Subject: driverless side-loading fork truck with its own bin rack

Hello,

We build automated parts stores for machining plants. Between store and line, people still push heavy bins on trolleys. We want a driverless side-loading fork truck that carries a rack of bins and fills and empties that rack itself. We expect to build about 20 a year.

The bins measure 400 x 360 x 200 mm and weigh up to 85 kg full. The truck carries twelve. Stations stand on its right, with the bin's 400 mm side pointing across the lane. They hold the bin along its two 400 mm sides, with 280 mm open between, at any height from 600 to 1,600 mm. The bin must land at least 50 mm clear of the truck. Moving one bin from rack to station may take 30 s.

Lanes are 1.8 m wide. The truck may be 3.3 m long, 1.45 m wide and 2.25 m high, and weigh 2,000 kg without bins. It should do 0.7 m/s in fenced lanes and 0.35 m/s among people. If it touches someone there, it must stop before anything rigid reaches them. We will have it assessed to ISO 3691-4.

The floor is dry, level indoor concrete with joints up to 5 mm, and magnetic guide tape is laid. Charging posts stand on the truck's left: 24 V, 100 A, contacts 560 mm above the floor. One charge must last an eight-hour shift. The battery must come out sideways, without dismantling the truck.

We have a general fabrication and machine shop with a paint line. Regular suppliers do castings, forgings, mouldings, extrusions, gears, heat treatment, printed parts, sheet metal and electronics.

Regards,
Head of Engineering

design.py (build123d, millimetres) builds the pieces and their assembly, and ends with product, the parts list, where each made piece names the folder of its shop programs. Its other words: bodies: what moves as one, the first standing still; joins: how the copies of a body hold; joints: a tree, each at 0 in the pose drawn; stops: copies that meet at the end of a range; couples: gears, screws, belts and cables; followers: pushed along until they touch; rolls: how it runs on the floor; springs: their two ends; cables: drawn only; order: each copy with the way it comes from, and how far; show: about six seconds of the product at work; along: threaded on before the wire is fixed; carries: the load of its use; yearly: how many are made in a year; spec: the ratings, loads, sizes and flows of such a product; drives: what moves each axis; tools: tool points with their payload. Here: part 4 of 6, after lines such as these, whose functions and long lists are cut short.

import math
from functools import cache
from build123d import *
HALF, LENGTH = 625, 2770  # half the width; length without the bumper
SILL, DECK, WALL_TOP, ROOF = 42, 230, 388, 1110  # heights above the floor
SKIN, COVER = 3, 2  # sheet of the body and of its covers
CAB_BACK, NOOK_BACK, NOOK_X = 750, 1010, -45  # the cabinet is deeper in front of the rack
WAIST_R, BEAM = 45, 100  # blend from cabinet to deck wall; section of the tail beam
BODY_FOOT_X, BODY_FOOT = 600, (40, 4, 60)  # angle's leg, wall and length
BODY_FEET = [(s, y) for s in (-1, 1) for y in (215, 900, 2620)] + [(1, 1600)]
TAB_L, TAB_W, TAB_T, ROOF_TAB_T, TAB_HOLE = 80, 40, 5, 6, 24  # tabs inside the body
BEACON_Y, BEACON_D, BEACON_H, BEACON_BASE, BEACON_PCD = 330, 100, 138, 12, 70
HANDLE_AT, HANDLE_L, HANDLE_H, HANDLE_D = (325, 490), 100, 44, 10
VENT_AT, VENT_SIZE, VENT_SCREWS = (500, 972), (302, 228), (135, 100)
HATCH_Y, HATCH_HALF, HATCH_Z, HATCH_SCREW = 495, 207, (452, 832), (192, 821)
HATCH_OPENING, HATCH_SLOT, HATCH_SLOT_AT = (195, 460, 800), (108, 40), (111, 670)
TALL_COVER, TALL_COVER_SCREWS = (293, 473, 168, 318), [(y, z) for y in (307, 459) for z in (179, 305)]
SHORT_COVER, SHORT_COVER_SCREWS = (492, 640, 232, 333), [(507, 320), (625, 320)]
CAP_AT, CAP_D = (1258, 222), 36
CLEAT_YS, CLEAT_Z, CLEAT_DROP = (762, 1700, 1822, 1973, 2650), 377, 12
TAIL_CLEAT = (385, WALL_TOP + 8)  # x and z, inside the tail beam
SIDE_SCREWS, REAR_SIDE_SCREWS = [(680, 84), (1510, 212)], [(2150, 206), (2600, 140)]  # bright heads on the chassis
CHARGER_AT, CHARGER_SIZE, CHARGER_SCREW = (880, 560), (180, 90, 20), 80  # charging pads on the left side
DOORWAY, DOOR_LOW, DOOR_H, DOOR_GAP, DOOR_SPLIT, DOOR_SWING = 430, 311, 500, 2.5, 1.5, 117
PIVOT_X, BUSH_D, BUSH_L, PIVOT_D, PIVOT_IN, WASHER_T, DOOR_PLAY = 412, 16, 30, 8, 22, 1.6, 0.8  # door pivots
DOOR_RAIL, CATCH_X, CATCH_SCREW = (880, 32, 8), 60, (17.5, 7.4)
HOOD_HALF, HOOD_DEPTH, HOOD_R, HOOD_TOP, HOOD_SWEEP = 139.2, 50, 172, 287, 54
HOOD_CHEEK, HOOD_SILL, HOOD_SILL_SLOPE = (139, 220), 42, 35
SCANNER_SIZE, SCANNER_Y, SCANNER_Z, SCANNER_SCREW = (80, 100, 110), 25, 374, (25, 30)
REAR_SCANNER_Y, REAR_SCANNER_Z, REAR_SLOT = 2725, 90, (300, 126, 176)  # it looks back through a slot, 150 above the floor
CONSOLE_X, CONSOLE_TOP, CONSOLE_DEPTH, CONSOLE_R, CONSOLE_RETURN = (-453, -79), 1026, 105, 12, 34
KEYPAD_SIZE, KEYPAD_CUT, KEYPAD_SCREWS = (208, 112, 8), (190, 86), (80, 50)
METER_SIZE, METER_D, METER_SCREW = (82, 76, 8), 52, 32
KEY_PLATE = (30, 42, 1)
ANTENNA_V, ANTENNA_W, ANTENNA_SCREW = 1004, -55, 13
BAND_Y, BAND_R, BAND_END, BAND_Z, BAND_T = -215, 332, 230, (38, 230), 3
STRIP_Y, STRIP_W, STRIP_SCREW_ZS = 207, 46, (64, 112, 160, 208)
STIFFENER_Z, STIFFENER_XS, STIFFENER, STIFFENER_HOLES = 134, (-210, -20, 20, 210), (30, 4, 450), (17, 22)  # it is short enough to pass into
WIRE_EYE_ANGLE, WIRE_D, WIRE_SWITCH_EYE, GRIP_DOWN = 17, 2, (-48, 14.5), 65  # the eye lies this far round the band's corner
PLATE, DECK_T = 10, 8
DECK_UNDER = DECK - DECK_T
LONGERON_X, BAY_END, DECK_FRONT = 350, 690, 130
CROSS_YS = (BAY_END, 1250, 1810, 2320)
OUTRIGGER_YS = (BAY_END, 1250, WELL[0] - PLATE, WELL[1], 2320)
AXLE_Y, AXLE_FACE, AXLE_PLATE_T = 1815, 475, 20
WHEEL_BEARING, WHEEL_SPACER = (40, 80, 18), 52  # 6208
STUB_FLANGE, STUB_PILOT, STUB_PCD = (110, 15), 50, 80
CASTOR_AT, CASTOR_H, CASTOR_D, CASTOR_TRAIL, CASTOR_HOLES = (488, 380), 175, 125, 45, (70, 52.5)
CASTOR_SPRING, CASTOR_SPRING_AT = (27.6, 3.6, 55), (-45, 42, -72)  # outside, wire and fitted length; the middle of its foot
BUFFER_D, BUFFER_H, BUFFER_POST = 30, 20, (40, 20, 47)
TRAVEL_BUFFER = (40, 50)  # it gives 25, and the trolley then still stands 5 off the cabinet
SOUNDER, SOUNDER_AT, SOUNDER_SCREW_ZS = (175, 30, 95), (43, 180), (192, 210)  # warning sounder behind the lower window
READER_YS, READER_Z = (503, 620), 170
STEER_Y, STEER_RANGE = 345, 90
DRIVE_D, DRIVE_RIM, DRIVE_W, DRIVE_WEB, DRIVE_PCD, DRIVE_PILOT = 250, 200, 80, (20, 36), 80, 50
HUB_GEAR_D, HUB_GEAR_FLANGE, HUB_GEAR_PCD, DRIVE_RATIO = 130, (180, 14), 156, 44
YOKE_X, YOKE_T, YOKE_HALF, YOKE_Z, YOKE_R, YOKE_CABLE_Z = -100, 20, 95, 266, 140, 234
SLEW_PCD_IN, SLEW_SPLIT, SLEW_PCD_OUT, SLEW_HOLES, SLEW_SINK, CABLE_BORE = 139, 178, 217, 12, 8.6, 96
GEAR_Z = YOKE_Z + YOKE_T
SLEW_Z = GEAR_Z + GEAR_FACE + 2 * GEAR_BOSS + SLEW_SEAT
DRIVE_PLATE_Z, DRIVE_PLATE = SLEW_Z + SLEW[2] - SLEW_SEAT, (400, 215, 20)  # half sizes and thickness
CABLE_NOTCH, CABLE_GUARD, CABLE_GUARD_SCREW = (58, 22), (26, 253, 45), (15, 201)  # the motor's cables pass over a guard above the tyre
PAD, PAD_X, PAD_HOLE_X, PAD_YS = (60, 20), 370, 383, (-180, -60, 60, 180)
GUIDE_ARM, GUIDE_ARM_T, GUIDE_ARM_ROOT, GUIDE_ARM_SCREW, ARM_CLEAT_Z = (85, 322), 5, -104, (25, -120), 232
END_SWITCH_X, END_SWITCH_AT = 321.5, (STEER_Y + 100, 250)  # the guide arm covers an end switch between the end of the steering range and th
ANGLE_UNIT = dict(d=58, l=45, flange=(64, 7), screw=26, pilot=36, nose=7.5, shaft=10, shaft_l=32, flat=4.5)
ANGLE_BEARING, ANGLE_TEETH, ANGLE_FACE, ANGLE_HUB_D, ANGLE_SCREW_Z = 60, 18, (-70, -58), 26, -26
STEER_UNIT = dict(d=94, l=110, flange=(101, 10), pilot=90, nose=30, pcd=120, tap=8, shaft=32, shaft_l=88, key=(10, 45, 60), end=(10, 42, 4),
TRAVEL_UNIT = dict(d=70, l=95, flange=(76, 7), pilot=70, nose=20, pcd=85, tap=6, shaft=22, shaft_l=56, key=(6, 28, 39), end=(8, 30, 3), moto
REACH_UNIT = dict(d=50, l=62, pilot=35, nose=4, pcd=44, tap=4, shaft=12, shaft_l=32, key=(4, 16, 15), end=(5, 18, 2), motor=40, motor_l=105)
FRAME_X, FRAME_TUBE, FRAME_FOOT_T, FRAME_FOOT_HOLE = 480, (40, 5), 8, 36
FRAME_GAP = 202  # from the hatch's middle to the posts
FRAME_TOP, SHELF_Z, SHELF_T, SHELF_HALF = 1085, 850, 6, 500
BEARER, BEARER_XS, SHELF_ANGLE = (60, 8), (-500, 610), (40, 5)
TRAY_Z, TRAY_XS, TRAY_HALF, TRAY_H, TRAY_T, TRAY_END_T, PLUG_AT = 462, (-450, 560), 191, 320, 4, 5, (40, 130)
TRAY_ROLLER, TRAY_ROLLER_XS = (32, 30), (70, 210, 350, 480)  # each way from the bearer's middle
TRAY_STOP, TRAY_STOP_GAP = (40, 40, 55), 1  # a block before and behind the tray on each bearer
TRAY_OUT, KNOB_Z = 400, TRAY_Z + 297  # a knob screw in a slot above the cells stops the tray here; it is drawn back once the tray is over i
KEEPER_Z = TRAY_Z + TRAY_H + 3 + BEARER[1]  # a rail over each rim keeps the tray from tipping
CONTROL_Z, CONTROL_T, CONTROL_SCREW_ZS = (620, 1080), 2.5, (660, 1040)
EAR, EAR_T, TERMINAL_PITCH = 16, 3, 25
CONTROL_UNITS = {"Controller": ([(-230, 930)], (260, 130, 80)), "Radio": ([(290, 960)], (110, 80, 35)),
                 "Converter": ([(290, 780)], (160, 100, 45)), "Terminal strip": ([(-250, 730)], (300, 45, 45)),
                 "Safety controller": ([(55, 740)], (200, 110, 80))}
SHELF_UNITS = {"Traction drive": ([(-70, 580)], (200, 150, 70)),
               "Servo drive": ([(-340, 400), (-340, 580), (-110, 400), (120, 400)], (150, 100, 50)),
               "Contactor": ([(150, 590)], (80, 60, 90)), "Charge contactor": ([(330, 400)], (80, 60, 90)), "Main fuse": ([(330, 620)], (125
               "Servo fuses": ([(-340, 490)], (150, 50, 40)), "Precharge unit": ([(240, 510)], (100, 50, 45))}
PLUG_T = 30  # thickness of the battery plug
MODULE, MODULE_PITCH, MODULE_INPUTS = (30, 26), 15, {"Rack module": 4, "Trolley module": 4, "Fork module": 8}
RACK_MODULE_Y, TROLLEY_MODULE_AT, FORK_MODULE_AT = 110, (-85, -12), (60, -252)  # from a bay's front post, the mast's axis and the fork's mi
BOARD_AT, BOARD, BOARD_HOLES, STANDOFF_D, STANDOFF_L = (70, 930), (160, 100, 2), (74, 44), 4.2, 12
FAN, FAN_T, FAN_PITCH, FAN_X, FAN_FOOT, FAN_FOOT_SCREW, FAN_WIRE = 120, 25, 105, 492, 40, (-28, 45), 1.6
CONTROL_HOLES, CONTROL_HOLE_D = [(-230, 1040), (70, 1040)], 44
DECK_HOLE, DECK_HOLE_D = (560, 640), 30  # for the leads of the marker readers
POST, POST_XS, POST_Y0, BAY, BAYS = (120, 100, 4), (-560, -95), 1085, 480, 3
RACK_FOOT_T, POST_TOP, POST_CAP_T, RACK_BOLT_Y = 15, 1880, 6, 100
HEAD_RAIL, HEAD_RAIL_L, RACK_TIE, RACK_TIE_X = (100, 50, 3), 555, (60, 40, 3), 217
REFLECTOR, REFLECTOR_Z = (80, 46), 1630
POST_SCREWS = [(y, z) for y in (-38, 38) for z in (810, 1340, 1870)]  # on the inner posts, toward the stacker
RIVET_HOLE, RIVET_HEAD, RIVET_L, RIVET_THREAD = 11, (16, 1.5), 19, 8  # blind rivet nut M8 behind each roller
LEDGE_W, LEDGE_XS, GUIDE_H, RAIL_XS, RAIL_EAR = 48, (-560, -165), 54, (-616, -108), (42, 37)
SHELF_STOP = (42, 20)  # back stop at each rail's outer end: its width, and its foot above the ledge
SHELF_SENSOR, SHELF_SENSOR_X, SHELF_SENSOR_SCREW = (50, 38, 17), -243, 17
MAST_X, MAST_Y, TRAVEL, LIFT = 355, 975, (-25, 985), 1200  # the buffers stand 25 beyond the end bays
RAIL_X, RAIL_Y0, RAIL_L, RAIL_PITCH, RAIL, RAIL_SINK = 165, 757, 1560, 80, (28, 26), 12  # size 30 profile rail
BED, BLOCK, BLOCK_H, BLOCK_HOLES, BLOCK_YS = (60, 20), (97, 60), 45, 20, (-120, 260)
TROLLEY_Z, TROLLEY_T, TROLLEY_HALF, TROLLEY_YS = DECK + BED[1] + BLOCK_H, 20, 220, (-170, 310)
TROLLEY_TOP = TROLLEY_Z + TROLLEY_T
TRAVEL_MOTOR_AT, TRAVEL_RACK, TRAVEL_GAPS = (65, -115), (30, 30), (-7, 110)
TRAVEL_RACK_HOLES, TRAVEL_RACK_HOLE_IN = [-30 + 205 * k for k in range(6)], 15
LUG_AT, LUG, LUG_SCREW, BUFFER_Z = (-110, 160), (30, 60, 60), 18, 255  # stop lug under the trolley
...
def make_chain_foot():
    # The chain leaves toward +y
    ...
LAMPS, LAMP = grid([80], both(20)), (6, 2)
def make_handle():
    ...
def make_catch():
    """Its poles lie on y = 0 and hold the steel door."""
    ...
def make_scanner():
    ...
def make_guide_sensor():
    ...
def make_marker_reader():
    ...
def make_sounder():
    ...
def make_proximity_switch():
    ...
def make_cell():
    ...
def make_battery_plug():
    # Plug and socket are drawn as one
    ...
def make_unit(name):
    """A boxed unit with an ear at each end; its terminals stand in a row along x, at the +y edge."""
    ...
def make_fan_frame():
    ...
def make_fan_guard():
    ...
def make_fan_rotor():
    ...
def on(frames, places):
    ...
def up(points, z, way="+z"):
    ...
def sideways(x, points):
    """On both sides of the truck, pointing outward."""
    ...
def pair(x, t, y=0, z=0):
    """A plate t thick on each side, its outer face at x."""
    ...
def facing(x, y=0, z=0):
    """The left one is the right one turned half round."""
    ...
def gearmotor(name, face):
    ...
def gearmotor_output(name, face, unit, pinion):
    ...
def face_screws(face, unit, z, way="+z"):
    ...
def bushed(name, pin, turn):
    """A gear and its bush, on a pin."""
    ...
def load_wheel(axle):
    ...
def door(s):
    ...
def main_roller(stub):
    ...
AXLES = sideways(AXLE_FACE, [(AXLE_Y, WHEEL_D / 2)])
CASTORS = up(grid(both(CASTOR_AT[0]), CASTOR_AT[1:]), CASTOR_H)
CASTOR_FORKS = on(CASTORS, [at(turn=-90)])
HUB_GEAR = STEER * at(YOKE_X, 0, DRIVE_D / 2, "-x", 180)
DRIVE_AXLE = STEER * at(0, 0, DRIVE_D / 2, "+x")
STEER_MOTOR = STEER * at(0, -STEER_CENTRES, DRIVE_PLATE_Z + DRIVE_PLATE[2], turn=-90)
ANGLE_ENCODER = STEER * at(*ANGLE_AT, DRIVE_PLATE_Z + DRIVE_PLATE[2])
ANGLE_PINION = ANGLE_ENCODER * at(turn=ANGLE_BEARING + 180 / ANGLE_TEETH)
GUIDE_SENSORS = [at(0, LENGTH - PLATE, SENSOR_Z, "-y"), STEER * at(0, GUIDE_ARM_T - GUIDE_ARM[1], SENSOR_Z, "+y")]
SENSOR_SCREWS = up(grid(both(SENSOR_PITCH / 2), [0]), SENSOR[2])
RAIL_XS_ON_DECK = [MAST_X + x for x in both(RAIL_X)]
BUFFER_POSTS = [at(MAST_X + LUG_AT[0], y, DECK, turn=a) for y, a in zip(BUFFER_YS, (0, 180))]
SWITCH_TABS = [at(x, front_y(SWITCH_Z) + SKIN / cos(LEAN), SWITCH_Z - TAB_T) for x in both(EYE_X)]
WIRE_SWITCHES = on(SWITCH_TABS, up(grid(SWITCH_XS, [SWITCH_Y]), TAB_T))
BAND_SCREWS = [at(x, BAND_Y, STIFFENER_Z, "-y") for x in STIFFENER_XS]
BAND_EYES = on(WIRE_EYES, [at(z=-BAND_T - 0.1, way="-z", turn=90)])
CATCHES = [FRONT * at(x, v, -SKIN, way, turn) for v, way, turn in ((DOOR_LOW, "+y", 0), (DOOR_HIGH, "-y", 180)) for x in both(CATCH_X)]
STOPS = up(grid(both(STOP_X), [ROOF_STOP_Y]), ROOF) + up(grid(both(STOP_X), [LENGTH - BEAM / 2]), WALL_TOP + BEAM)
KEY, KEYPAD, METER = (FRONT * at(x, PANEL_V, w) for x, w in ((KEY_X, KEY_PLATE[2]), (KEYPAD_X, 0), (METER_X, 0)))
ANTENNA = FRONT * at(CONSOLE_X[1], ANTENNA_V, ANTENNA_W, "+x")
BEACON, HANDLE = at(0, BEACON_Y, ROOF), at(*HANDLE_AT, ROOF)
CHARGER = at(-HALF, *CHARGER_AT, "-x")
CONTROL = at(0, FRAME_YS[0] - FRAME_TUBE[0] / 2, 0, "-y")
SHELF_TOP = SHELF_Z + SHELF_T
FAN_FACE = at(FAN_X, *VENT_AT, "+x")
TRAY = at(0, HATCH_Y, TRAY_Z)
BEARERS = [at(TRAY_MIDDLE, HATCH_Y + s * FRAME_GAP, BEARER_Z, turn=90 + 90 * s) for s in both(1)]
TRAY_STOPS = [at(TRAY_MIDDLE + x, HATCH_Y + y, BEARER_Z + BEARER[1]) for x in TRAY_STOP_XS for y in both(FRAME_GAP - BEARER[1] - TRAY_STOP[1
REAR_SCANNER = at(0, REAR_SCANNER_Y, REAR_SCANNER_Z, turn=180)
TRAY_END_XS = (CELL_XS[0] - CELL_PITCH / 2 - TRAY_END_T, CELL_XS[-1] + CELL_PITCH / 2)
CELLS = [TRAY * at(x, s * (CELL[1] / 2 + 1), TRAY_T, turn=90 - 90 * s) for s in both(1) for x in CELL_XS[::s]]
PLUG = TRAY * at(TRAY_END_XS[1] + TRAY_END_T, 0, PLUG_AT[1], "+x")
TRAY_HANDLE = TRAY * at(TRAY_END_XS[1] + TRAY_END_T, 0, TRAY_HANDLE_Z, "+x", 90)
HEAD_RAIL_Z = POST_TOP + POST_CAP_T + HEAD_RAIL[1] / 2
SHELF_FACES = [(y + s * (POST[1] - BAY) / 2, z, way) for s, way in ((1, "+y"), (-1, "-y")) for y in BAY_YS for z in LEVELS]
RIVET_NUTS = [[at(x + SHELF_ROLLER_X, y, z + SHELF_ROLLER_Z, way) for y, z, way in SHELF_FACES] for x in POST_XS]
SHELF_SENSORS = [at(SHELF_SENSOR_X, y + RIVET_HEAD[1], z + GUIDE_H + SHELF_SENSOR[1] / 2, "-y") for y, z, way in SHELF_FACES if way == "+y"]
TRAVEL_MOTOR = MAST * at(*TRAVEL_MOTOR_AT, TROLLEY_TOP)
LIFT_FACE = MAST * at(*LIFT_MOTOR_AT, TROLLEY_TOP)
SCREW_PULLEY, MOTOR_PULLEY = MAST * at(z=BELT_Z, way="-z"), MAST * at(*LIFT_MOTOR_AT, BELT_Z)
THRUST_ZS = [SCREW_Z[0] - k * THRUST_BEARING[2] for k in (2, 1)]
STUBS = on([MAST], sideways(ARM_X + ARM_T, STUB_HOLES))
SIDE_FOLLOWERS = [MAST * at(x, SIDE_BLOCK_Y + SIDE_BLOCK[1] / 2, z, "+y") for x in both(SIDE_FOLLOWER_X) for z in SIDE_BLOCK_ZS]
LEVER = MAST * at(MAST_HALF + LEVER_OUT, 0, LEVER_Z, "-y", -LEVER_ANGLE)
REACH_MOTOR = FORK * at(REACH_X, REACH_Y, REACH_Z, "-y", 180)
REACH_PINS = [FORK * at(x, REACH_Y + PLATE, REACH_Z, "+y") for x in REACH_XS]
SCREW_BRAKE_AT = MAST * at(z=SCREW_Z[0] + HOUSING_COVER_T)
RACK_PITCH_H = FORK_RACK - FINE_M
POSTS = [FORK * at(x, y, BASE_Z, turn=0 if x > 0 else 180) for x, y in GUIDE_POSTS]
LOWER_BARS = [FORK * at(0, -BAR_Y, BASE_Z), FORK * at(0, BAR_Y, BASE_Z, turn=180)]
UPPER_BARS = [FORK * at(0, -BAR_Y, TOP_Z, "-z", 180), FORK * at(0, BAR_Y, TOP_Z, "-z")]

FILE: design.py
BAR_FOLLOWERS = [at(x, ROLLER_BAR[0] / 2, MIDDLE_Z - GROOVE_OFF - BASE_Z, "+y") for x in FOLLOWER_XS]
BAR_NUTS = on(BAR_FOLLOWERS, [at(z=-ROLLER_BAR[0], way="-z")])
BAR_PADS = [at(x, ROLLER_BAR[0] / 2, MIDDLE_Z - GROOVE_OFF - BASE_Z, "+y") for x in SIDE_PAD_XS]
MIDDLE_BARS = [FORK * at(0, s * MIDDLE_PLATE[0] / 2, MIDDLE_Z, turn=90 - 90 * s) for s in both(1)]
IDLER_PINS = [FORK * at(x, MIDDLE_PLATE[0] / 2, MIDDLE_Z, "-y") for x in (IDLER_XS[0], 0, IDLER_XS[1])]
LIMIT_WAY = [(MAST * Pos(*point)).position for point in ((173, -60, 1360), (150, -60, 1550), (172, -60, 1665), (205, -58, 1690))]  # the cable to the top limit switch
CABLE_TIES = [Plane(a + (b - a) * share, (-1, 0, (b - a).X / (b - a).Z), b - a).location
              for a, b, share in ((*LIMIT_WAY[:2], 0.115), (*LIMIT_WAY[1:3], 0.23), (*LIMIT_WAY[1:3], 0.72))]
# The bumper's wires, from left to right: each from the eye of its own switch to an eye nut on the band or to the stiffener
WIRE_ENDS = [(BAND_EYES[0] * Pos(0, 0, 19)).position,
             *(Vector(x, BAND_Y + BAND_T + STIFFENER_HOLES[1], STIFFENER_Z - STIFFENER_HOLES[0] + STIFFENER[1]) for x in both(STIFFENER_XS[-1])),
             (BAND_EYES[1] * Pos(0, 0, 19)).position]
WIRES = [((switch * Pos(0, *WIRE_SWITCH_EYE)).position, end) for switch, end in zip(WIRE_SWITCHES, WIRE_ENDS)]

LAYOUT = {
    "chassis": {
        "Deck": [at(z=DECK_UNDER)],
        "Longeron": pair(LONGERON_X + PLATE, PLATE),
        "Cross plate": [at(0, y) for y in CROSS_YS],
        "Outrigger": [at(x, y) for x in (PLATE - HALF, LONGERON_X + PLATE) for y in OUTRIGGER_YS],
        "Axle plate": pair(AXLE_FACE, AXLE_PLATE_T, AXLE_Y),
        "Tail plate": [at(0, LENGTH)],
        "Chassis side": pair(HALF, PLATE),
        "Rear side": pair(HALF, PLATE),
        "Nose corner": [at(z=(SILL + DECK) / 2, way="-z", turn=180), at(z=(SILL + DECK) / 2)],
        "Castor plate": facing(*CASTOR_AT, CASTOR_H),
        "Drive pad": facing(PAD_X, STEER_Y, DRIVE_PLATE_Z),
        "Rail bed": up(grid(RAIL_XS_ON_DECK, [RAIL_Y0]), DECK),
        "Rack bed": [at(*TRAVEL_RACK_AT, DECK)],
        "Tail shelf": [at(z=REAR_SCANNER_Z)],
        "Buffer post": BUFFER_POSTS,
        # running gear
        "Stub axle": AXLES,
        "Stub screw": on(AXLES, up(ring(STUB_PCD, 4, 45), STUB_FLANGE[1])),
        "Wheel inner ring": on(AXLES, [at(z=z) for z in WHEEL_SEATS]),
        "Wheel spacer": on(AXLES, [at(z=WHEEL_SEATS[0] + WHEEL_BEARING[2])]),
        "Wheel circlip": on(AXLES, [at(z=WHEEL_CLIP)]),
        "Castor top": CASTORS,
        "Castor screw": on(CASTORS, up(corners(*CASTOR_HOLES), -3, "-z")),
        "Marker reader": [at(s * (HALF - PLATE), sum(READER_YS) / 2, READER_Z, way, 90 + 90 * s) for s, way in ((-1, "+x"), (1, "-x"))],
        "Reader screw": sideways(HALF, grid(READER_YS, [READER_Z])),
        "Side screw": sideways(HALF, SIDE_SCREWS + REAR_SIDE_SCREWS),
        "Rear scanner": [REAR_SCANNER],
        "Rear scanner screw": on([REAR_SCANNER], up(grid(both(SCANNER_SCREW[0]), SCANNER_SCREW[1:]), -DECK_T, "-z")),
        "Guide sensor": GUIDE_SENSORS[:1],
        "Guide sensor screw": on(GUIDE_SENSORS[:1], SENSOR_SCREWS),
        "Steering end switch": sideways(END_SWITCH_X, [END_SWITCH_AT]),
        "Switch lock nut": sideways(LONGERON_X + PLATE, [END_SWITCH_AT]),
        "Deck grommet": up(grid(both(DECK_HOLE[0]), DECK_HOLE[1:]), DECK),
        "Sounder": [at(-LONGERON_X, *SOUNDER_AT)],
        "Sounder screw": [at(-LONGERON_X - PLATE, SOUNDER_AT[0], z, "-x") for z in SOUNDER_SCREW_ZS],
        # fixed half of the drive unit
        "Drive plate": [STEER * at(z=DRIVE_PLATE_Z)],
        "Drive plate screw": on([STEER], up(grid(both(PAD_HOLE_X), PAD_YS), DRIVE_PLATE_Z + DRIVE_PLATE[2])),
        "Slew outer ring": [STEER * at(z=SLEW_Z)],
        "Slew outer screw": on([STEER], up(ring(SLEW_PCD_OUT, SLEW_HOLES, 15), SLEW_Z + SLEW_SINK, "-z")),
        **gearmotor("Steering", STEER_MOTOR),
        "Steering gearbox screw": face_screws(STEER_MOTOR, STEER_UNIT, STEER_UNIT["flange"][1]),
        "Steering stop": on([STEER], up(STEER_STOPS, DRIVE_PLATE_Z)),
        "Steering stop screw": on([STEER], up(STEER_STOPS, DRIVE_PLATE_Z + DRIVE_PLATE[2])),
        "Angle encoder": [ANGLE_ENCODER],
        "Angle encoder screw": on([ANGLE_ENCODER], up(ANGLE_SCREWS, ANGLE_UNIT["flange"][1])),
        # the stacker's track
        "Rail": up(grid(RAIL_XS_ON_DECK, [RAIL_Y0]), DECK + BED[1]),
        "Rail screw": up(grid(RAIL_XS_ON_DECK, [RAIL_Y0 + y for y in RAIL_HOLES]), DECK + BED[1] + RAIL[1] - RAIL_SINK),
        "Travel rack": [at(*TRAVEL_RACK_AT, RACK_BED_Z)],
        "Travel rack screw": on([at(*TRAVEL_RACK_AT, RACK_BED_Z)], up(grid([TRAVEL_RACK_HOLE_IN], TRAVEL_RACK_HOLES), TRAVEL_RACK[1])),
        "Travel buffer": [at(MAST_X + LUG_AT[0], y, BUFFER_Z, way) for y, way in zip(BUFFER_YS, ("+y", "-y"))],
        "Travel vane": on(BUFFER_POSTS, [at(z=BUFFER_POST[2])]),
        "Vane screw": on(BUFFER_POSTS, up(VANE_SCREWS, BUFFER_POST[2] + VANE_T)),
        "Chain foot": [at(DECK_CHAIN_X, DECK_CHAIN_YS[0], DECK)],
        "Deck chain screw": up(DECK_CHAIN_SCREWS[0], DECK + TAB_T),
        # battery frame and electrics
        "Frame foot": up(grid(both(FRAME_X), FRAME_YS), DECK),
        "Frame screw": up(FRAME_BOLTS, DECK + FRAME_FOOT_T),
        "Front post": [at(x, FRAME_YS[0]) for x in both(FRAME_X)],
        "Rear post": [at(x, FRAME_YS[1]) for x in both(FRAME_X)],
        "Bearer": BEARERS,
        "Tray roller": on(BEARERS, [at(x, BEARER[1], TRAY_Z - TRAY_ROLLER[0] / 2 - BEARER_Z, "+y") for x in TRAY_ROLLER_PLACES]),
        **{name: [at(0, HATCH_Y + s * FRAME_GAP, z, "-z", 90 - 90 * s) for s in both(1)] for name, z in (("Keeper rail", KEEPER_Z), ("Shelf angle", SHELF_Z))},
        "Drive shelf": [at(z=SHELF_Z)],
        "Drive shelf screw": [at(x, HATCH_Y + y, SHELF_TOP) for x, y in SHELF_SCREWS],
        **{name: up(spots, SHELF_TOP) for name, (spots, _) in SHELF_UNITS.items()},
        "Drive unit screw": up(unit_screws(SHELF_UNITS), SHELF_TOP + EAR_T),
        "Fan bracket": [at(FAN_X, VENT_AT[0], SHELF_TOP)],
        "Fan bracket screw": [at(FAN_X + FAN_FOOT_SCREW[0], VENT_AT[0] + y, SHELF_TOP + COVER) for y in both(FAN_FOOT_SCREW[1])],
        "Fan frame": [FAN_FACE],
        "Fan rotor": [FAN_FACE],
        "Fan guard": [FAN_FACE * at(z=z) for z in (-COVER - FAN_WIRE, FAN_T)],
        "Fan screw": on([FAN_FACE], up(corners(FAN_PITCH / 2, FAN_PITCH / 2), FAN_T + FAN_WIRE)),
        "Fan nut": on([FAN_FACE], up(corners(FAN_PITCH / 2, FAN_PITCH / 2), -COVER - FAN_WIRE, "-z")),
        "Control plate": [CONTROL],
        "Control plate screw": on([CONTROL], up(grid(both(FRAME_X), CONTROL_SCREW_ZS), CONTROL_T)),
        **{name: on([CONTROL], up(spots, CONTROL_T)) for name, (spots, _) in CONTROL_UNITS.items()},
        "Control unit screw": on([CONTROL], up(unit_screws(CONTROL_UNITS), CONTROL_T + EAR_T)),
        "Control nut": on([CONTROL], up(unit_screws(CONTROL_UNITS), 0, "-z")),
        "Plate grommet": on([CONTROL], up(CONTROL_HOLES, CONTROL_T)),
        "Standoff": on([CONTROL], up(corners(*BOARD_HOLES, BOARD_AT), 0)),
        "Stop board": [CONTROL * at(*BOARD_AT, STANDOFF_L)],
        "Board screw": on([CONTROL], up(corners(*BOARD_HOLES, BOARD_AT), STANDOFF_L + BOARD[2])),
        "Tray": [TRAY],
        "Tray end": [TRAY * at(x) for x in TRAY_END_XS],
        "Cell": CELLS,
        "Battery plug": [PLUG],
        "Plug screw": on([PLUG], up(grid(both(PLUG_AT[0]), [0]), PLUG_T)),
        "Tray handle": [TRAY_HANDLE],
        "Tray grommet": [TRAY * at(TRAY_END_XS[1] + TRAY_END_T, y, z, "+x") for y, z in LEAD_HOLES],
        "Tray handle screw": on([TRAY_HANDLE], up(grid([0], both(HANDLE_L / 2)), -TRAY_END_T, "-z")),
        "Tray stop": TRAY_STOPS,
        "Tray screw": on(TRAY_STOPS, [at(z=TRAY_STOP[2])]),
        "Tray knob": [CONTROL * at(FRAME_X, KNOB_Z, CONTROL_T)],
        # body
        "Front": [FRONT],
        "Left side": [at(-HALF)],
        "Right side": [at(INSIDE)],
        "Left skin nut": [at(-INSIDE, y, z, "+x") for y, z in SKIN_SCREWS + CHARGER_SCREWS],
        "Right skin nut": [at(INSIDE, y, z, "-x") for y, z in SKIN_SCREWS + HATCH_SCREWS],
        "Rear wall": [at()],
        "Tail": [at()],
        "Body foot": [at(s * INSIDE, y, DECK, turn=90 + 90 * s) for s, y in BODY_FEET],
        "Body screw": [at(s * BODY_FOOT_X, y, DECK + BODY_FOOT[1]) for s, y in BODY_FEET],
        "Roof tab": ROOF_TABS,
        **{name: [at(x, CAB_BACK, z, "+y")] for name, (x, z, _) in REAR_HOLES.items()},
        "Rack grommet": [at(RACK_HOLE[0], NOOK_BACK, RACK_HOLE[1], "+y")],
        "Switch tab": SWITCH_TABS,
        "Scanner shelf": [at(z=SCANNER_Z - TAB_T)],
        "Hood arch": [FRONT * at(0, HOOD_TOP - HOOD_R)],
        "Hood cheek": on([FRONT], pair(HOOD_HALF + SKIN, SKIN)),
        "Hood sill": [FRONT * Pos(0, HOOD_CHEEK[0]) * Rot(HOOD_SILL_SLOPE - 90, 0, 0)],
        "Console": [FRONT],
        "Console nut": on([FRONT], up(LID_SCREWS, SKIN - CONSOLE_DEPTH)),
        "Door rail": [FRONT * at(0, v) for v in (DOOR_LOW - DOOR_RAIL[2], DOOR_HIGH)],
        "Door pivot": [FRONT * at(x, v, PIVOT_W, way, 0) for v, way in ((DOOR_LOW + PIVOT_IN, "-y"), (DOOR_HIGH - PIVOT_IN, "+y")) for x in both(PIVOT_X)],
        "Door washer": [FRONT * at(x, v, PIVOT_W, way) for v, way in ((DOOR_LOW, "+y"), (DOOR_HIGH, "-y")) for x in both(PIVOT_X)],
        "Door catch": CATCHES,
        "Catch screw": on(CATCHES, up(grid(both(CATCH_SCREW[0]), CATCH_SCREW[1:]), 3)),
        "Scanner": [at(0, SCANNER_Y, SCANNER_Z)],
        "Scanner screw": [at(x, SCANNER_Y + SCANNER_SCREW[1], SCANNER_Z - TAB_T, "-z") for x in both(SCANNER_SCREW[0])],
        "Bumper switch": WIRE_SWITCHES,
        "Bumper switch screw": on(WIRE_SWITCHES, up(SWITCH_SCREWS, -TAB_T, "-z")),
        "Pendant socket": [FRONT * SOCKET],
        "Socket nut": [FRONT * SOCKET * at(z=-SKIN - 0.75, way="-z")],
        "Keypad": [KEYPAD], "Keys": [KEYPAD], "Display": [KEYPAD],
        "Keypad lamp": on([KEYPAD], up(LAMPS, KEYPAD_SIZE[2])),
        "Meter": [METER],
        "Panel screw": on([KEYPAD], up(corners(*KEYPAD_SCREWS), -SKIN, "-z")) + on([METER], up(grid([0], both(METER_SCREW)), -SKIN, "-z")),
        "Key switch": [KEY], "Key plate": [KEY], "Key switch nut": [KEY * at(z=-KEY_PLATE[2] - SKIN, way="-z")], "Key contacts": [KEY],
        "Antenna": [ANTENNA],
        "Antenna screw": on([ANTENNA], up(grid([0], both(ANTENNA_SCREW)), 12)),
        "Antenna nut": on([ANTENNA], up(grid([0], both(ANTENNA_SCREW)), -SKIN, "-z")),
        "Stop button": STOPS, "Stop head": STOPS, "Stop nut": on(STOPS, [at(z=-SKIN, way="-z")]), "Stop contacts": STOPS,
        "Charging block": [CHARGER],
        "Charging pad": on([CHARGER], up(grid([0], both(22)), CHARGER_SIZE[2] - 4)),
        "Charging screw": on([CHARGER], up(grid(both(CHARGER_SCREW), [0]), CHARGER_SIZE[2] - 4)),
        "Cleat": [at(INSIDE, y, CLEAT_Z, "-x", 180) for y in CLEAT_YS] + [at(TAIL_CLEAT[0], LENGTH - BEAM + SKIN, TAIL_CLEAT[1], "+y", 180)],
        "Cleat screw": [at(HALF, y, CLEAT_Z, "+x") for y in CLEAT_YS] + [at(TAIL_CLEAT[0], LENGTH - BEAM, TAIL_CLEAT[1], "-y")],
        # covers
        "Roof": [at(z=ROOF - SKIN)],

        "Roof screw": up(ROOF_SCREWS, ROOF),
        "Beacon base": [BEACON], "Beacon dome": [BEACON],
        "Handle": [HANDLE],
        "Roof fitting screw": on([BEACON], up(ring(BEACON_PCD, 3, 90), -SKIN, "-z")) + on([HANDLE], up(grid([0], both(HANDLE_L / 2)), -SKIN, "-z")),
        "Console lid": [FRONT],
        "Lid washer": on([FRONT], up(LID_SCREWS, -CONSOLE_DEPTH, "-z")),
        "Lid screw": on([FRONT], up(LID_SCREWS, -CONSOLE_DEPTH - 2 * COVER, "-z")),
        "Vent panel": pair(HALF + COVER, COVER, *VENT_AT),
        "Tall cover": pair(HALF + COVER, COVER),
        "Short cover": pair(HALF + COVER, COVER),
        "Cover screw": sideways(HALF + COVER, corners(*VENT_SCREWS, VENT_AT) + TALL_COVER_SCREWS + SHORT_COVER_SCREWS),
        "Hatch": [at(HALF, HATCH_Y)],
        "Hatch lip": [at(HALF, HATCH_Y, HATCH_OPENING[1])],
        "Hatch spacer": [at(HALF, HATCH_Y, HATCH_OPENING[1])],
        "Hatch screw": [at(HALF + COVER, y, z, "+x") for y, z in HATCH_SCREWS],
        "Access cap": sideways(HALF, [CAP_AT]),
        "Access cap screw": sideways(HALF + SKIN, [CAP_AT]),
        # bumper
        "Bumper band": [at()],
        "Bumper stiffener": [at(0, BAND_Y + BAND_T, STIFFENER_Z - STIFFENER_HOLES[0])],
        "Eye nut": BAND_EYES,
        "Eye screw": on(WIRE_EYES, [at(z=WASHER_T)]),
        "Band washer": BAND_SCREWS + WIRE_EYES,
        "Band nut": on(BAND_SCREWS, [at(z=-BAND_T - STIFFENER[1], way="-z")]),
        "Band screw": on(BAND_SCREWS, [at(z=WASHER_T)]),
        "Clamp strip": pair(HALF + BAND_T + SKIN, SKIN, STRIP_Y),
        "Clamp strip screw": sideways(HALF + BAND_T + SKIN, grid([STRIP_Y], STRIP_SCREW_ZS)),
        "Rope grip": [Plane(start + (end - start).normalized() * GRIP_DOWN, z_dir=end - start).location for start, end in WIRES],
        # rack
        "Rack foot": [at(x, 0, DECK) for x in POST_XS],
        "Rack screw": up(grid(POST_XS, RACK_BOLT_YS), DECK + RACK_FOOT_T),
        **{f"{row} {which} post": [at(x, y) for y in ys] for row, x in zip(("Outer", "Inner"), POST_XS)
           for which, ys in (("front", POST_YS[:1]), ("middle", POST_YS[1:-1]), ("rear", POST_YS[-1:]))},
        "Post cap": up(grid(POST_XS, POST_YS), POST_TOP),
        "Head rail": up(grid([RACK_X], POST_YS), HEAD_RAIL_Z),
        "Head rail cap": on(up(grid([RACK_X], POST_YS), HEAD_RAIL_Z), pair(HEAD_RAIL_L / 2 + SKIN, SKIN)),
        "Rack tie": [at(RACK_X + x, y, HEAD_RAIL_Z - 2) for y in BAY_YS for x in both(RACK_TIE_X)],
        "Rivet nut": RIVET_NUTS[0] + RIVET_NUTS[1],
        **{name: [at(0, y + WAYS[way][1] * RIVET_HEAD[1], z) for y, z, way in SHELF_FACES if way == side]
           for name, side in (("Front shelf rail", "+y"), ("Rear shelf rail", "-y"))},
        **{name: on(nuts, [at(z=RIVET_HEAD[1] + SKIN)]) for name, nuts in zip(("Outer shelf roller", "Inner shelf roller"), RIVET_NUTS)},
        "Shelf stop": [at(RAIL_XS[0], y + WAYS[way][1] * (RIVET_HEAD[1] + SKIN + SHELF_STOP[0] / 2), z) for y, z, way in SHELF_FACES],
        "Shelf sensor": SHELF_SENSORS,
        "Shelf sensor screw": on(SHELF_SENSORS, up(grid(both(SHELF_SENSOR_SCREW), [0]), SHELF_SENSOR[2])),
        "Rack module": up(RACK_MODULES, DECK),
        "Module screw": up(MODULE_SCREWS["Rack module"], DECK + MODULE[1]),
        "Post screw": [at(POST_XS[1] + POST[0] / 2, y + dy, z, "+x") for y in POST_YS for dy, z in POST_SCREWS],
        "Reflector": [at(POST_XS[1] + POST[0] / 2, y, REFLECTOR_Z, "+x") for y in POST_YS]},
    **{f"{side} wheel": load_wheel(axle) for side, axle in zip(("left", "right"), AXLES)},
    **{f"{side} castor": {"Castor fork": [fork], "Castor spring": on([fork], up(grid(CASTOR_SPRING_AT[:1], both(CASTOR_SPRING_AT[1])), CASTOR_SPRING_AT[2]))}
       for side, fork in zip(("left", "right"), CASTOR_FORKS)},
    **{f"{side} castor arm": {"Castor arm": [fork]} for side, fork in zip(("left", "right"), CASTOR_FORKS)},
    **{f"{side} castor wheel": {"Castor wheel": [fork * CASTOR_AXLE]} for side, fork in zip(("left", "right"), CASTOR_FORKS)},
    "left door": door(-1),
    "right door": door(1),
    "steering": {
        "Slew inner ring": [STEER * at(z=SLEW_Z)],
        "Steering gear": [STEER * at(z=GEAR_Z)],
        "Yoke top": [STEER * at(z=YOKE_Z)],
        "Yoke side": [STEER * at(YOKE_X)],
        "Yoke gusset": [STEER * at(YOKE_X + YOKE_T, y, YOKE_Z) for y in both(YOKE_HALF - PLATE / 2)],
        "Cable guard": [STEER],
        "Cable guard screw": [STEER * at(YOKE_X + YOKE_T + COVER, y, CABLE_GUARD_SCREW[1], "+x") for y in both(CABLE_GUARD_SCREW[0])],
        "Slew inner screw": on([STEER], up(ring(SLEW_PCD_IN, SLEW_HOLES, 15), YOKE_Z, "-z")),
        "Hub gearbox": [HUB_GEAR], "Traction motor": [HUB_GEAR], "Traction brake": [HUB_GEAR], "Traction encoder": [HUB_GEAR],
        "Hub gearbox screw": on([HUB_GEAR], up(ring(HUB_GEAR_PCD, 6), HUB_GEAR_FLANGE[1])),
        "Guide arm": [STEER],
        "Guide arm screw": [STEER * at(x, GUIDE_ARM_SCREW[1], YOKE_Z - GUIDE_ARM_T, "-z") for x in both(GUIDE_ARM_SCREW[0])],
        "Guide sensor": GUIDE_SENSORS[1:],
        "Guide sensor screw": on(GUIDE_SENSORS[1:], SENSOR_SCREWS),
        "Cleat": [STEER * at(0, GUIDE_ARM_T - GUIDE_ARM[1], ARM_CLEAT_Z, "+y", 90)],
        "Cleat screw": [STEER * at(0, -GUIDE_ARM[1], ARM_CLEAT_Z, "-y")]},
    "drive wheel": {
        "Hub output": [HUB_GEAR],
        "Drive hub": [DRIVE_AXLE],
        "Drive tyre": [DRIVE_AXLE * at(z=-DRIVE_W / 2)],
        "Drive wheel screw": on([DRIVE_AXLE], up(ring(DRIVE_PCD, 6), DRIVE_WEB[1]))},
    "traction rotor": {"Traction rotor": [HUB_GEAR]},
    "steering pinion": gearmotor_output("Steering", STEER_MOTOR, STEER_UNIT, "Steering pinion"),
    "steering rotor": {"Steering rotor": [STEER_MOTOR]},
    "angle pinion": {"Angle shaft": [ANGLE_PINION], "Angle pinion": [ANGLE_PINION],
                     "Angle set screw": [ANGLE_PINION * at(ANGLE_UNIT["flat"] + 8, 0, ANGLE_SCREW_Z, "+x")]},
    "stacker": {
        "Rail block": on([MAST], up(grid(both(RAIL_X), BLOCK_YS), DECK + BED[1])),
        "Trolley": [MAST * at(z=TROLLEY_Z)],
        "Block screw": on([MAST], up(BLOCK_SCREWS, TROLLEY_TOP)),
        "Stop lug": [MAST * at(*LUG_AT, TROLLEY_Z)],
        "Stop lug screw": on([MAST], up(LUG_SCREWS, TROLLEY_TOP)),
        "Lift buffer": on([MAST], up(LIFT_BUFFERS, TROLLEY_TOP)),
        "Travel switch": on([MAST], up(TRAVEL_SWITCHES, TRAVEL_SWITCH_Z)),
        "Switch lock nut": on([MAST], up(TRAVEL_SWITCHES, TROLLEY_TOP)),
        "Trolley module": [MAST * at(*TROLLEY_MODULE_AT, TROLLEY_TOP)],
        "Module screw": on([MAST], up(MODULE_SCREWS["Trolley module"], TROLLEY_TOP + MODULE[1])),
        "Chain riser": [MAST * at(*CHAIN_RISER_AT, TROLLEY_TOP)],
        "Chain arm": [MAST * at(z=CHAIN_ARM_Z)],
        "Chain arm screw": on([MAST], up(CHAIN_ARM_SCREWS, CHAIN_ARM_Z + TAB_T)),
        "Chain foot": [at(DECK_CHAIN_X, DECK_CHAIN_YS[2], CHAIN_ARM_Z + TAB_T)],
        "Deck chain screw": up(DECK_CHAIN_SCREWS[1], CHAIN_ARM_Z + 2 * TAB_T),
        **gearmotor("Travel", TRAVEL_MOTOR),
        "Gearbox screw": face_screws(TRAVEL_MOTOR, TRAVEL_UNIT, TRAVEL_UNIT["flange"][1]),
        "Lift motor": [LIFT_FACE],
        "Lift motor screw": on([MAST], up(LIFT_MOTOR_BOLTS, TROLLEY_TOP + 8)),
        "Lift motor washer": on([MAST], up(LIFT_MOTOR_BOLTS, TROLLEY_Z, "-z")),
        "Lift motor nut": on([MAST], up(LIFT_MOTOR_BOLTS, TROLLEY_Z - THICK_WASHER[2], "-z")),
        "Belt": [MAST * at(z=BELT_Z, turn=BELT_ANGLE)],
        "Belt guard": [MAST],
        "Belt guard screw": [MAST * at(x, APRON_Y - COVER, TROLLEY_Z + TROLLEY_T / 2, "-y") for x in APRON_SCREW_XS],
        "Thrust housing": [MAST * at(z=TROLLEY_TOP)],
        "Thrust outer ring": [MAST * at(z=z) for z in THRUST_ZS],
        "Thrust cover": [MAST * at(z=SCREW_Z[0])],
        "Thrust screw": on([MAST], up(ring(HOUSING_PCD, 4, 45), SCREW_Z[0] + HOUSING_COVER_T)),
        "Screw brake": [SCREW_BRAKE_AT],
        "Brake screw": on([SCREW_BRAKE_AT], up(SCREW_BRAKE_BOLTS, SCREW_BRAKE[1])),
        "Mast foot": on([MAST], facing(0, 0, TROLLEY_TOP)),
        "Mast screw": [MAST * at(s * x, y, TROLLEY_TOP + MAST_FOOT_T) for s in both(1) for x, y in MAST_FOOT_HOLES],
        "Left upright": [MAST * at(-MAST_HALF, turn=180)],
        "Right upright": [MAST * at(MAST_HALF)],
        "Mast tie": [MAST * at(0, TIE_Y, TIE_Z)],
        "Lift stop": on([MAST], facing(MAST_HALF - CHANNEL[2], SIDE_BLOCK_Y, LIFT_STOP_Z)),
        "Lift stop screw": on([MAST], sideways(MAST_HALF, [(SIDE_BLOCK_Y, LIFT_STOP_Z)])),
        "Head bar": [MAST * at(0, HEAD_BAR_Y, HEAD_BAR_Z)],
        "Head bar screw": [MAST * at(x, HEAD_BAR_Y - HEAD_BAR[1] / 2, HEAD_BAR_Z + z, "-y") for x, z in grid(both(HEAD_BAR_SCREW), HEAD_BAR_SCREW_ZS)],
        "Head bracket": [MAST * at(z=HEAD_BAR_Z)],
        "Head gusset": [MAST * at(x, 0, HEAD_BAR_Z + PLATE) for x in both(GUSSET_X)],
        "Head bracket screw": [MAST * at(x, HEAD_BAR_Y, HEAD_BAR_Z + PLATE) for x in BRACKET_SCREW_XS],
        "Top housing": [MAST * at(z=HEAD_BAR_Z)],
        "Top housing screw": on([MAST], up(ring(TOP_HOUSING_PCD, 4, 45), HEAD_BAR_Z + PLATE)),
        "Top outer ring": [MAST * at(z=TOP_BEARING_Z)],
        "Top plate": [MAST * at(z=MAST_TOP)],
        "Top plate screw": [MAST * at(s * x, y, MAST_TOP + TOP_T) for s in both(1) for x, y in TOP_SCREWS],
        "Limit switch": [MAST * at(MAST_HALF, way="+x")],
        "Limit switch screw": [MAST * at(MAST_HALF + 30, 0, z, "+x") for z in LIMIT_SCREW_ZS],
        "Switch guard": [MAST * at(MAST_HALF)],
        "Guard spacer": [MAST * at(MAST_HALF, 0, GUARD_SCREW_Z, "+x")],
        "Guard washer": [MAST * at(MAST_HALF + GUARD_DEPTH, 0, GUARD_SCREW_Z, "+x")],
        "Guard screw": [MAST * at(MAST_HALF + GUARD_DEPTH + WASHER_T, 0, GUARD_SCREW_Z, "+x")],
        "Cable tie": CABLE_TIES,
        "Chain top": [MAST * at(CHAIN_X, TIE_Y, TIE_Z - TIE[0] / 2)],
        "Mast chain screw": [MAST * at(CHAIN_X, TIE_Y + y, TIE_Z - TIE[0] / 2 - 5, "-z") for y in both(CHAIN_TOP_SCREW)]},
    "travel pinion": gearmotor_output("Travel", TRAVEL_MOTOR, TRAVEL_UNIT, "Pinion"),
    "travel rotor": {"Travel rotor": [TRAVEL_MOTOR]},
    "limit lever": {"Limit lever": [LEVER]},
    "lift screw": {
        "Ball screw": [MAST],
        "Thrust inner ring": [MAST * at(z=z) for z in THRUST_ZS],
        "Lock nut": [MAST * at(z=THRUST_ZS[0])],
        "Top inner ring": [MAST * at(z=TOP_BEARING_Z)],
        "Screw key": [MAST * key_seat(SCREW_END[0], SCREW_KEY, SCREW_KEY[2])],
        "Screw pulley": [SCREW_PULLEY],
        "Pulley washer": [MAST * at(z=SCREW_END[1], way="-z")],
        "Pulley end screw": [MAST * at(z=SCREW_END[1] - PULLEY_END[2], way="-z")],
        "Brake hub": [SCREW_BRAKE_AT],
        "Brake key": [MAST * key_seat(SCREW_D, BRAKE_KEY, BRAKE_KEY[2])],
        "Pulley set screw": [SCREW_PULLEY * at(SCREW_END[0] / 2 + 7, 0, PULLEY_SCREW, "+x")]},
    "lift rotor": {
        "Lift rotor": [LIFT_FACE],
        "Motor key": [LIFT_FACE * key_seat(LIFT_MOTOR["shaft"], LIFT_MOTOR["key"], -LIFT_MOTOR["key"][2])],
        "Motor pulley": [MOTOR_PULLEY],
        "Pulley set screw": [MOTOR_PULLEY * at(PULLEY_HUB[0] / 2, 0, PULLEY_SCREW, "+x")]},
    "carriage": {
        "Carriage arm": [MAST * at(x) for x in both(ARM_MID)],
        "Nut plate": [MAST * at(z=NUT_Z)],
        "Carriage back": [MAST * at(0, COLUMN_YS[1])],
        "Arm tie": [MAST * at(0, ARM_END)],
        "Side block": [MAST * at(s * (ARM_X + ARM_T), SIDE_BLOCK_Y, z) * Rot(0, 90 - 90 * s, 0) for s in both(1) for z in SIDE_BLOCK_ZS],
        "Side follower": SIDE_FOLLOWERS,
        "Side follower nut": on(SIDE_FOLLOWERS, [at(z=-SIDE_BLOCK[1], way="-z")]),
        "Roller stub": STUBS,
        "Roller inner ring": on(STUBS, [at(z=ROLLER_STANDOFF)]),
        "Shaft circlip": on(STUBS, [at(z=ROLLER_STANDOFF + ROLLER_BEARING[2])]),
        "Ball nut": [MAST * at(z=NUT_Z)],
        "Ball nut screw": on([MAST], up(NUT_HOLES, NUT_Z + NUT_FLANGE[2])),
        "Fork base": [FORK * at(z=BASE_Z)],
        "Fork base screw": on([FORK], up(BASE_BOLTS, BASE_Z)),
        "Roller bar": LOWER_BARS,
        "Fork follower": on(LOWER_BARS, BAR_FOLLOWERS),
        "Fork follower nut": on(LOWER_BARS, BAR_NUTS),
        "Side pad": on(LOWER_BARS, BAR_PADS),
        "Under screw": on([FORK], up(ROLLER_BAR_SCREWS + GUIDE_POSTS, ARM_Z[1], "-z")),
        "Fork rack": [FORK * at(0, FORK_RACK_Y, BASE_Z + RACK_PITCH_H)],
        "Base rack screw": on([FORK], up(grid(FORK_RACK_SCREW_XS, [FORK_RACK_Y]), ARM_Z[1], "-z")),
        "Stop pin": on([FORK], up(BASE_PINS, ARM_Z[1])),
        "Fork switch": on([FORK], up(FORK_SWITCHES, FORK_SWITCH_Z, "-z")),
        "Switch lock nut": on([FORK], up(FORK_SWITCHES, ARM_Z[1], "-z")),
        "Fork module": [FORK * at(*FORK_MODULE_AT, BASE_Z, turn=90)],
        "Module screw": on([FORK], up(MODULE_SCREWS["Fork module"], BASE_Z + MODULE[1])),
        "Reach plate": [FORK * at(REACH_X, REACH_Y, REACH_Z)],
        "Reach plate screw": on([FORK], up(REACH_PLATE_SCREWS, BASE_Z)),
        "Idler pin": REACH_PINS,
        **gearmotor("Reach", REACH_MOTOR),
        "Reach gearbox screw": face_screws(REACH_MOTOR, REACH_UNIT, -PLATE, "-z"),
        "Fork end plate": on([FORK], pair(BASE[0] + END_PLATE_T, END_PLATE_T)),
        "End plate screw": on([FORK], sideways(BASE[0] + END_PLATE_T, grid(both(END_PLATE_SCREW), [BASE_Z - BASE_T / 2]))),
        "Guide post": POSTS,
        "Bin sensor": [FORK * at(x, y, GUIDE_POST_TOP, turn=0 if y > 0 else 180) for x, y in GUIDE_POSTS],
        "Bin guide": on([FORK], facing(0)),
        "Bin guide screw": on([FORK], sideways(BASE[0] + SKIN, grid(both(GUIDE_POST_Y), BIN_GUIDE_SCREW_ZS))),
        "Chain bracket": [MAST * at(FORK_X + BASE[0])],
        "Chain bracket screw": [FORK * at(BASE[0] + SKIN, -GUIDE_POST_Y, z, "+x") for z in CHAIN_BRACKET_ZS],
        "Chain end": [MAST * at(CHAIN_X, CHAIN_END_Y, CHAIN_END_Z)],
        "Chain end screw": [MAST * at(FORK_X + BASE[0] + SKIN, y, z, "+x") for y, z in CHAIN_END_SCREWS]},
    **{f"roller {k}": main_roller(stub) for k, stub in enumerate(STUBS, 1)},
    "motor gear": gearmotor_output("Reach", REACH_MOTOR * at(turn=90 / MOTOR_TEETH), REACH_UNIT, "Motor gear"),
    "reach pinion": bushed("Reach pinion", REACH_PINS[0], -90),
    "second pinion": bushed("Reach pinion", REACH_PINS[1], -90 + 180 / REACH_TEETH),
    "reach rotor": {"Reach rotor": [REACH_MOTOR]},

    "fork middle": {
        "Middle plate": [FORK * at(z=MIDDLE_Z)],
        "Middle bar": MIDDLE_BARS,
        "Middle bar screw": on(MIDDLE_BARS, [at(x, MIDDLE_BAR[0] - 7, 0, "+y") for x in MIDDLE_SCREW_XS]),
        "Fork rack": [FORK * at(z=MIDDLE_Z - MIDDLE_PLATE[1] / 2 - RACK_PITCH_H, way="-z")],
        "Middle rack screw": on([FORK], up(grid(FORK_RACK_SCREW_XS, [0]), MIDDLE_Z + MIDDLE_PLATE[1] / 2)),
        "Long stop pin": on([FORK], up(LONG_PINS, MIDDLE_Z - 40)),
        "Idler pin": IDLER_PINS},
    "idler": bushed("Idler", IDLER_PINS[0], 0),
    "link gear": bushed("Link gear", IDLER_PINS[1], 180 / LINK_TEETH),
    "second idler": bushed("Idler", IDLER_PINS[2], 0),
    "fork top": {
        "Fork top": [FORK * at(z=TOP_Z)],
        "Roller bar": UPPER_BARS,
        "Fork follower": on(UPPER_BARS, BAR_FOLLOWERS),
        "Fork follower nut": on(UPPER_BARS, BAR_NUTS),
        "Side pad": on(UPPER_BARS, BAR_PADS),
        "Fork top screw": on([FORK], up(ROLLER_BAR_SCREWS, TOP_Z + FORK_TOP[1])),
        "Fork rack": [FORK * at(0, FORK_RACK_Y, TOP_Z - RACK_PITCH_H, "-z")],
        "Top rack screw": on([FORK], up(grid(FORK_RACK_SCREW_XS, [FORK_RACK_Y]), TOP_Z + FORK_TOP[1])),
        "Fork facing": on([FORK], up(grid([0], both(FACING_Y)), TOP_Z + FORK_TOP[1])),
        "Stop pin": on([FORK], up(TOP_PINS, TOP_Z + FORK_TOP[1] - 30))}}

COPIES = {}  # name of a piece: its copies, as (copy, body, place)
for body, pieces in LAYOUT.items():
    for name, places in pieces.items():
        known = COPIES.setdefault(name, [])
        known += [(f"{name}-{len(known) + k}", body, place) for k, place in enumerate(places, 1)]

# Screws without a nylon-insert nut are set with thread locker, and the bought plastic housings have brass inserts
SCREWS = {name: size for size, names in {
    "ISO4762 M3x8": ["Catch screw"],
    "ISO4762 M3x6": ["Board screw"],
    "ISO4762 M4x8": ["Panel screw"],
    "ISO4762 M4x10": ["Mast chain screw"],
    "ISO4762 M4x12": ["Bumper switch screw"],
    "ISO4762 M4x16": ["Top plate screw"],
    "ISO4762 M4x25": ["Antenna screw"],
    "ISO4762 M4x35": ["Module screw"],
    "ISO4762 M4x40": ["Fan screw"],
    "ISO4762 M5x8": ["Control unit screw", "Fan bracket screw", "Control plate screw"],
    "ISO4762 M5x10": ["Roof fitting screw", "Deck chain screw", "Drive unit screw"],
    "ISO4762 M5x12": ["Scanner screw", "Drive shelf screw", "Tray handle screw"],
    "ISO4762 M5x16": ["Rear scanner screw"],
    "ISO4762 M5x20": ["Base rack screw", "Reach plate screw", "Sounder screw", "Angle encoder screw"],
    "ISO4762 M5x25": ["Middle rack screw"],
    "ISO4762 M5x35": ["Guide sensor screw", "Plug screw", "Limit switch screw"],
    "ISO4762 M5x40": ["Lift motor screw"],
    "ISO4762 M6x20": ["Top housing screw", "Gearbox screw"],
    "ISO4762 M6x25": ["Ball nut screw"],
    "ISO4762 M6x40": ["Middle bar screw"],
    "ISO4762 M6x50": ["Chain arm screw"],
    "ISO4762 M6x60": ["Guard screw", "Brake screw"],
    "ISO4762 M8x12": ["Body screw", "Castor screw"],
    "ISO4762 M8x16": ["Guide arm screw", "Frame screw"],
    "ISO4762 M8x25": ["Rail screw", "Rack screw", "Lift stop screw", "Head bracket screw", "Fork base screw", "Under screw", "Steering gearbox screw"],
    "ISO4762 M8x30": ["Block screw"],
    "ISO4762 M8x35": ["Slew outer screw", "Stop lug screw", "Head bar screw"],
    "ISO4762 M8x45": ["Travel rack screw"],
    "ISO4762 M8x65": ["Tray screw"],
    "ISO4762 M8x70": ["Slew inner screw"],
    "ISO4762 M10x30": ["Hub gearbox screw", "Drive wheel screw", "Mast screw"],
    "ISO4762 M12x35": ["Stub screw"],
    "ISO4762 M12x40": ["Drive plate screw", "Steering stop screw"],
    "ISO7380 M4x20": ["Shelf sensor screw"],
    "ISO7380 M5x8": ["Chain end screw", "Post screw"],
    "ISO7380 M5x10": ["Cleat screw", "Lid screw", "Cable guard screw", "Vane screw"],
    "ISO7380 M5x12": ["Reach end screw"],
    "ISO7380 M5x16": ["End plate screw"],
    "ISO7380 M6x10": ["Cover screw", "Hatch screw", "Roof screw", "Access cap screw", "Belt guard screw", "Side screw"],
    "ISO7380 M6x12": ["Hub cap screw", "Eye screw", "Bin guide screw", "Chain bracket screw"],
    "ISO7380 M6x16": ["Band screw", "Clamp strip screw", "Pulley end screw"],
    "ISO7380 M6x20": ["Reader screw"],
    "ISO7380 M6x25": ["Charging screw"],
    "ISO7380 M8x20": ["Travel end screw"],
    "ISO7380 M10x25": ["Steering end screw"],
    "ISO10642 M4x16": ["Reach gearbox screw"],
    "ISO10642 M5x16": ["Top rack screw"],
    "ISO10642 M8x20": ["Fork top screw"],
    "ISO10642 M8x40": ["Thrust screw"],
    "ISO4026 M4x8": ["Angle set screw"],
    "ISO4026 M5x5": ["Pulley set screw"]}.items() for name in names}


def copies(piece, name):
    return [place * piece for _, _, place in COPIES[name]]


def screws(name):
    return copies(make_screw(SCREWS[name]), name)


if __name__ == "__main__":
    assembly = Compound(children=[
        *copies(make_deck(), "Deck"),  # Deck
        *copies(make_longeron(), "Longeron"),  # Longeron
        *copies(make_cross_plate(), "Cross plate"),  # Cross plate
        *copies(make_outrigger(), "Outrigger"),  # Outrigger
        *copies(make_axle_plate(), "Axle plate"),  # Axle plate
        *copies(make_tail_plate(), "Tail plate"),  # Tail plate
        *copies(make_chassis_side(), "Chassis side"),  # Chassis side
        *copies(make_rear_side(), "Rear side"),  # Rear side
        *copies(make_nose_corner(), "Nose corner"),  # Nose corner
        *copies(make_castor_plate(), "Castor plate"),  # Castor plate
        *copies(make_drive_pad(), "Drive pad"),  # Drive pad
        *copies(make_rail_bed(), "Rail bed"),  # Rail bed
        *copies(make_rack_bed(), "Rack bed"),  # Rack bed
        *copies(make_tail_shelf(), "Tail shelf"),  # Tail shelf
        *copies(make_buffer_post(), "Buffer post"),  # Buffer post
        *copies(make_stub_axle(), "Stub axle"),  # Stub axle
        *screws("Stub screw"),  # Stub screw
        *copies(make_inner_ring(WHEEL_BEARING), "Wheel inner ring"),  # Wheel inner ring
        *copies(make_wheel_spacer(), "Wheel spacer"),  # Wheel spacer
        *copies(make_circlip(WHEEL_BEARING[0]), "Wheel circlip"),  # Wheel circlip
        *copies(make_castor_top(), "Castor top"),  # Castor top
        *screws("Castor screw"),  # Castor screw
        *copies(make_marker_reader(), "Marker reader"),  # Marker reader
        *screws("Reader screw"),  # Reader screw
        *screws("Side screw"),  # Side screw
        *copies(make_scanner(), "Rear scanner"),  # Rear scanner
        *screws("Rear scanner screw"),  # Rear scanner screw
        *copies(make_guide_sensor(), "Guide sensor"),  # Guide sensor
        *screws("Guide sensor screw"),  # Guide sensor screw
        *copies(make_proximity_switch(), "Steering end switch"),  # Steering end switch
        *copies(make_nut(12, 17, 4), "Switch lock nut"),  # Switch lock nut
        *copies(make_grommet("Deck grommet"), "Deck grommet"),  # Deck grommet
        *copies(make_sounder(), "Sounder"),  # Sounder
        *screws("Sounder screw"),  # Sounder screw
        *copies(make_drive_plate(), "Drive plate"),  # Drive plate
        *screws("Drive plate screw"),  # Drive plate screw
        *copies(make_slew_outer(), "Slew outer ring"),  # Slew outer ring
        *screws("Slew outer screw"),  # Slew outer screw
        *copies(make_gearbox(STEER_UNIT), "Steering gearbox"),  # Steering gearbox
        *copies(make_servo(STEER_UNIT), "Steering motor"),  # Steering motor
        *screws("Steering gearbox screw"),  # Steering gearbox screw
        *copies(make_steering_stop(), "Steering stop"),  # Steering stop
        *screws("Steering stop screw"),  # Steering stop screw
        *screws("Gearbox screw"),  # Gearbox screw
        *copies(make_rail(), "Rail"),  # Rail
        *screws("Rail screw"),  # Rail screw
        *copies(make_travel_rack(), "Travel rack"),  # Travel rack
        *screws("Travel rack screw"),  # Travel rack screw
        *copies(make_buffer(*TRAVEL_BUFFER), "Travel buffer"),  # Travel buffer
        *copies(make_travel_vane(), "Travel vane"),  # Travel vane
        *screws("Vane screw"),  # Vane screw
        *copies(make_chain_foot(), "Chain foot"),  # Chain foot
        *screws("Deck chain screw"),  # Deck chain screw
        *copies(make_frame_foot(), "Frame foot"),  # Frame foot
        *screws("Frame screw"),  # Frame screw
        *copies(make_front_post(), "Front post"),  # Front post
        *copies(make_rear_post(), "Rear post"),  # Rear post
        *copies(make_bearer(), "Bearer"),  # Bearer
        *copies(make_keeper_rail(), "Keeper rail"),  # Keeper rail
        *copies(make_tray_roller(), "Tray roller"),  # Tray roller
        *copies(make_shelf_angle(), "Shelf angle"),  # Shelf angle
        *copies(make_drive_shelf(), "Drive shelf"),  # Drive shelf
        *screws("Drive shelf screw"),  # Drive shelf screw
        *copies(make_unit("Traction drive"), "Traction drive"),  # Traction drive
        *copies(make_unit("Servo drive"), "Servo drive"),  # Servo drive
        *copies(make_unit("Contactor"), "Contactor"),  # Contactor
        *copies(make_unit("Charge contactor"), "Charge contactor"),  # Charge contactor
        *copies(make_unit("Main fuse"), "Main fuse"),  # Main fuse
        *copies(make_unit("Servo fuses"), "Servo fuses"),  # Servo fuses
        *copies(make_unit("Precharge unit"), "Precharge unit"),  # Precharge unit
        *screws("Drive unit screw"),  # Drive unit screw
        *copies(make_fan_bracket(), "Fan bracket"),  # Fan bracket
        *screws("Fan bracket screw"),  # Fan bracket screw
        *copies(make_fan_frame(), "Fan frame"),  # Fan frame
        *copies(make_fan_rotor(), "Fan rotor"),  # Fan rotor
        *copies(make_fan_guard(), "Fan guard"),  # Fan guard
        *screws("Fan screw"),  # Fan screw
        *copies(make_nut(4, *NYLOC[4]), "Fan nut"),  # Fan nut
        *copies(make_control_plate(), "Control plate"),  # Control plate
        *screws("Control plate screw"),  # Control plate screw
        *copies(make_unit("Controller"), "Controller"),  # Controller
        *copies(make_unit("Safety controller"), "Safety controller"),  # Safety controller
        *copies(make_unit("Radio"), "Radio"),  # Radio
        *copies(make_unit("Converter"), "Converter"),  # Converter
        *copies(make_unit("Terminal strip"), "Terminal strip"),  # Terminal strip
        *screws("Control unit screw"),  # Control unit screw
        *copies(make_clinch_nut(5), "Control nut"),  # Control nut
        *copies(make_grommet("Plate grommet"), "Plate grommet"),  # Plate grommet
        *copies(make_grommet("Tray grommet"), "Tray grommet"),  # Tray grommet
        *copies(sleeve(3, STANDOFF_D, STANDOFF_L), "Standoff"),  # Standoff
        *copies(make_stop_board(), "Stop board"),  # Stop board
        *screws("Board screw"),  # Board screw
        *copies(make_tray(), "Tray"),  # Tray
        *copies(make_tray_end(), "Tray end"),  # Tray end
        *copies(make_cell(), "Cell"),  # Cell
        *copies(make_battery_plug(), "Battery plug"),  # Battery plug
        *screws("Plug screw"),  # Plug screw
        *screws("Tray screw"),  # Tray screw
        *copies(make_handle(), "Tray handle"),  # Tray handle
        *screws("Tray handle screw"),  # Tray handle screw
        *copies(make_tray_stop(), "Tray stop"),  # Tray stop
        *copies(make_knob(), "Tray knob"),  # Tray knob
        *copies(make_front(), "Front"),  # Front
        *copies(make_left_side(), "Left side"),  # Left side
        *copies(make_right_side(), "Right side"),  # Right side
        *copies(make_clinch_nut(6), "Left skin nut"),  # Left skin nut
        *copies(make_clinch_nut(6), "Right skin nut"),  # Right skin nut
        *copies(make_rear_wall(), "Rear wall"),  # Rear wall
        *copies(make_tail(), "Tail"),  # Tail
        *copies(make_body_foot(), "Body foot"),  # Body foot
        *screws("Body screw"),  # Body screw
        *copies(make_roof_tab(), "Roof tab"),  # Roof tab
        *copies(make_grommet("Large grommet"), "Large grommet"),  # Large grommet
        *copies(make_grommet("Small grommet"), "Small grommet"),  # Small grommet
        *copies(make_grommet("Small grommet"), "Rack grommet"),  # Rack grommet
        *copies(make_switch_tab(), "Switch tab"),  # Switch tab
        *copies(make_scanner_shelf(), "Scanner shelf"),  # Scanner shelf
        *copies(make_hood_arch(), "Hood arch"),  # Hood arch
        *copies(make_hood_cheek(), "Hood cheek"),  # Hood cheek
        *copies(make_hood_sill(), "Hood sill"),  # Hood sill
        *copies(make_console(), "Console"),  # Console
        *copies(make_clinch_nut(5), "Console nut"),  # Console nut
        *copies(make_door_rail(), "Door rail"),  # Door rail
        *copies(make_dowel(PIVOT_D, PIVOT_IN + DOOR_RAIL[2]), "Door pivot"),  # Door pivot
        *copies(sleeve(8.4, 16, WASHER_T), "Door washer"),  # Door washer
        *copies(make_catch(), "Door catch"),  # Door catch
        *screws("Catch screw"),  # Catch screw
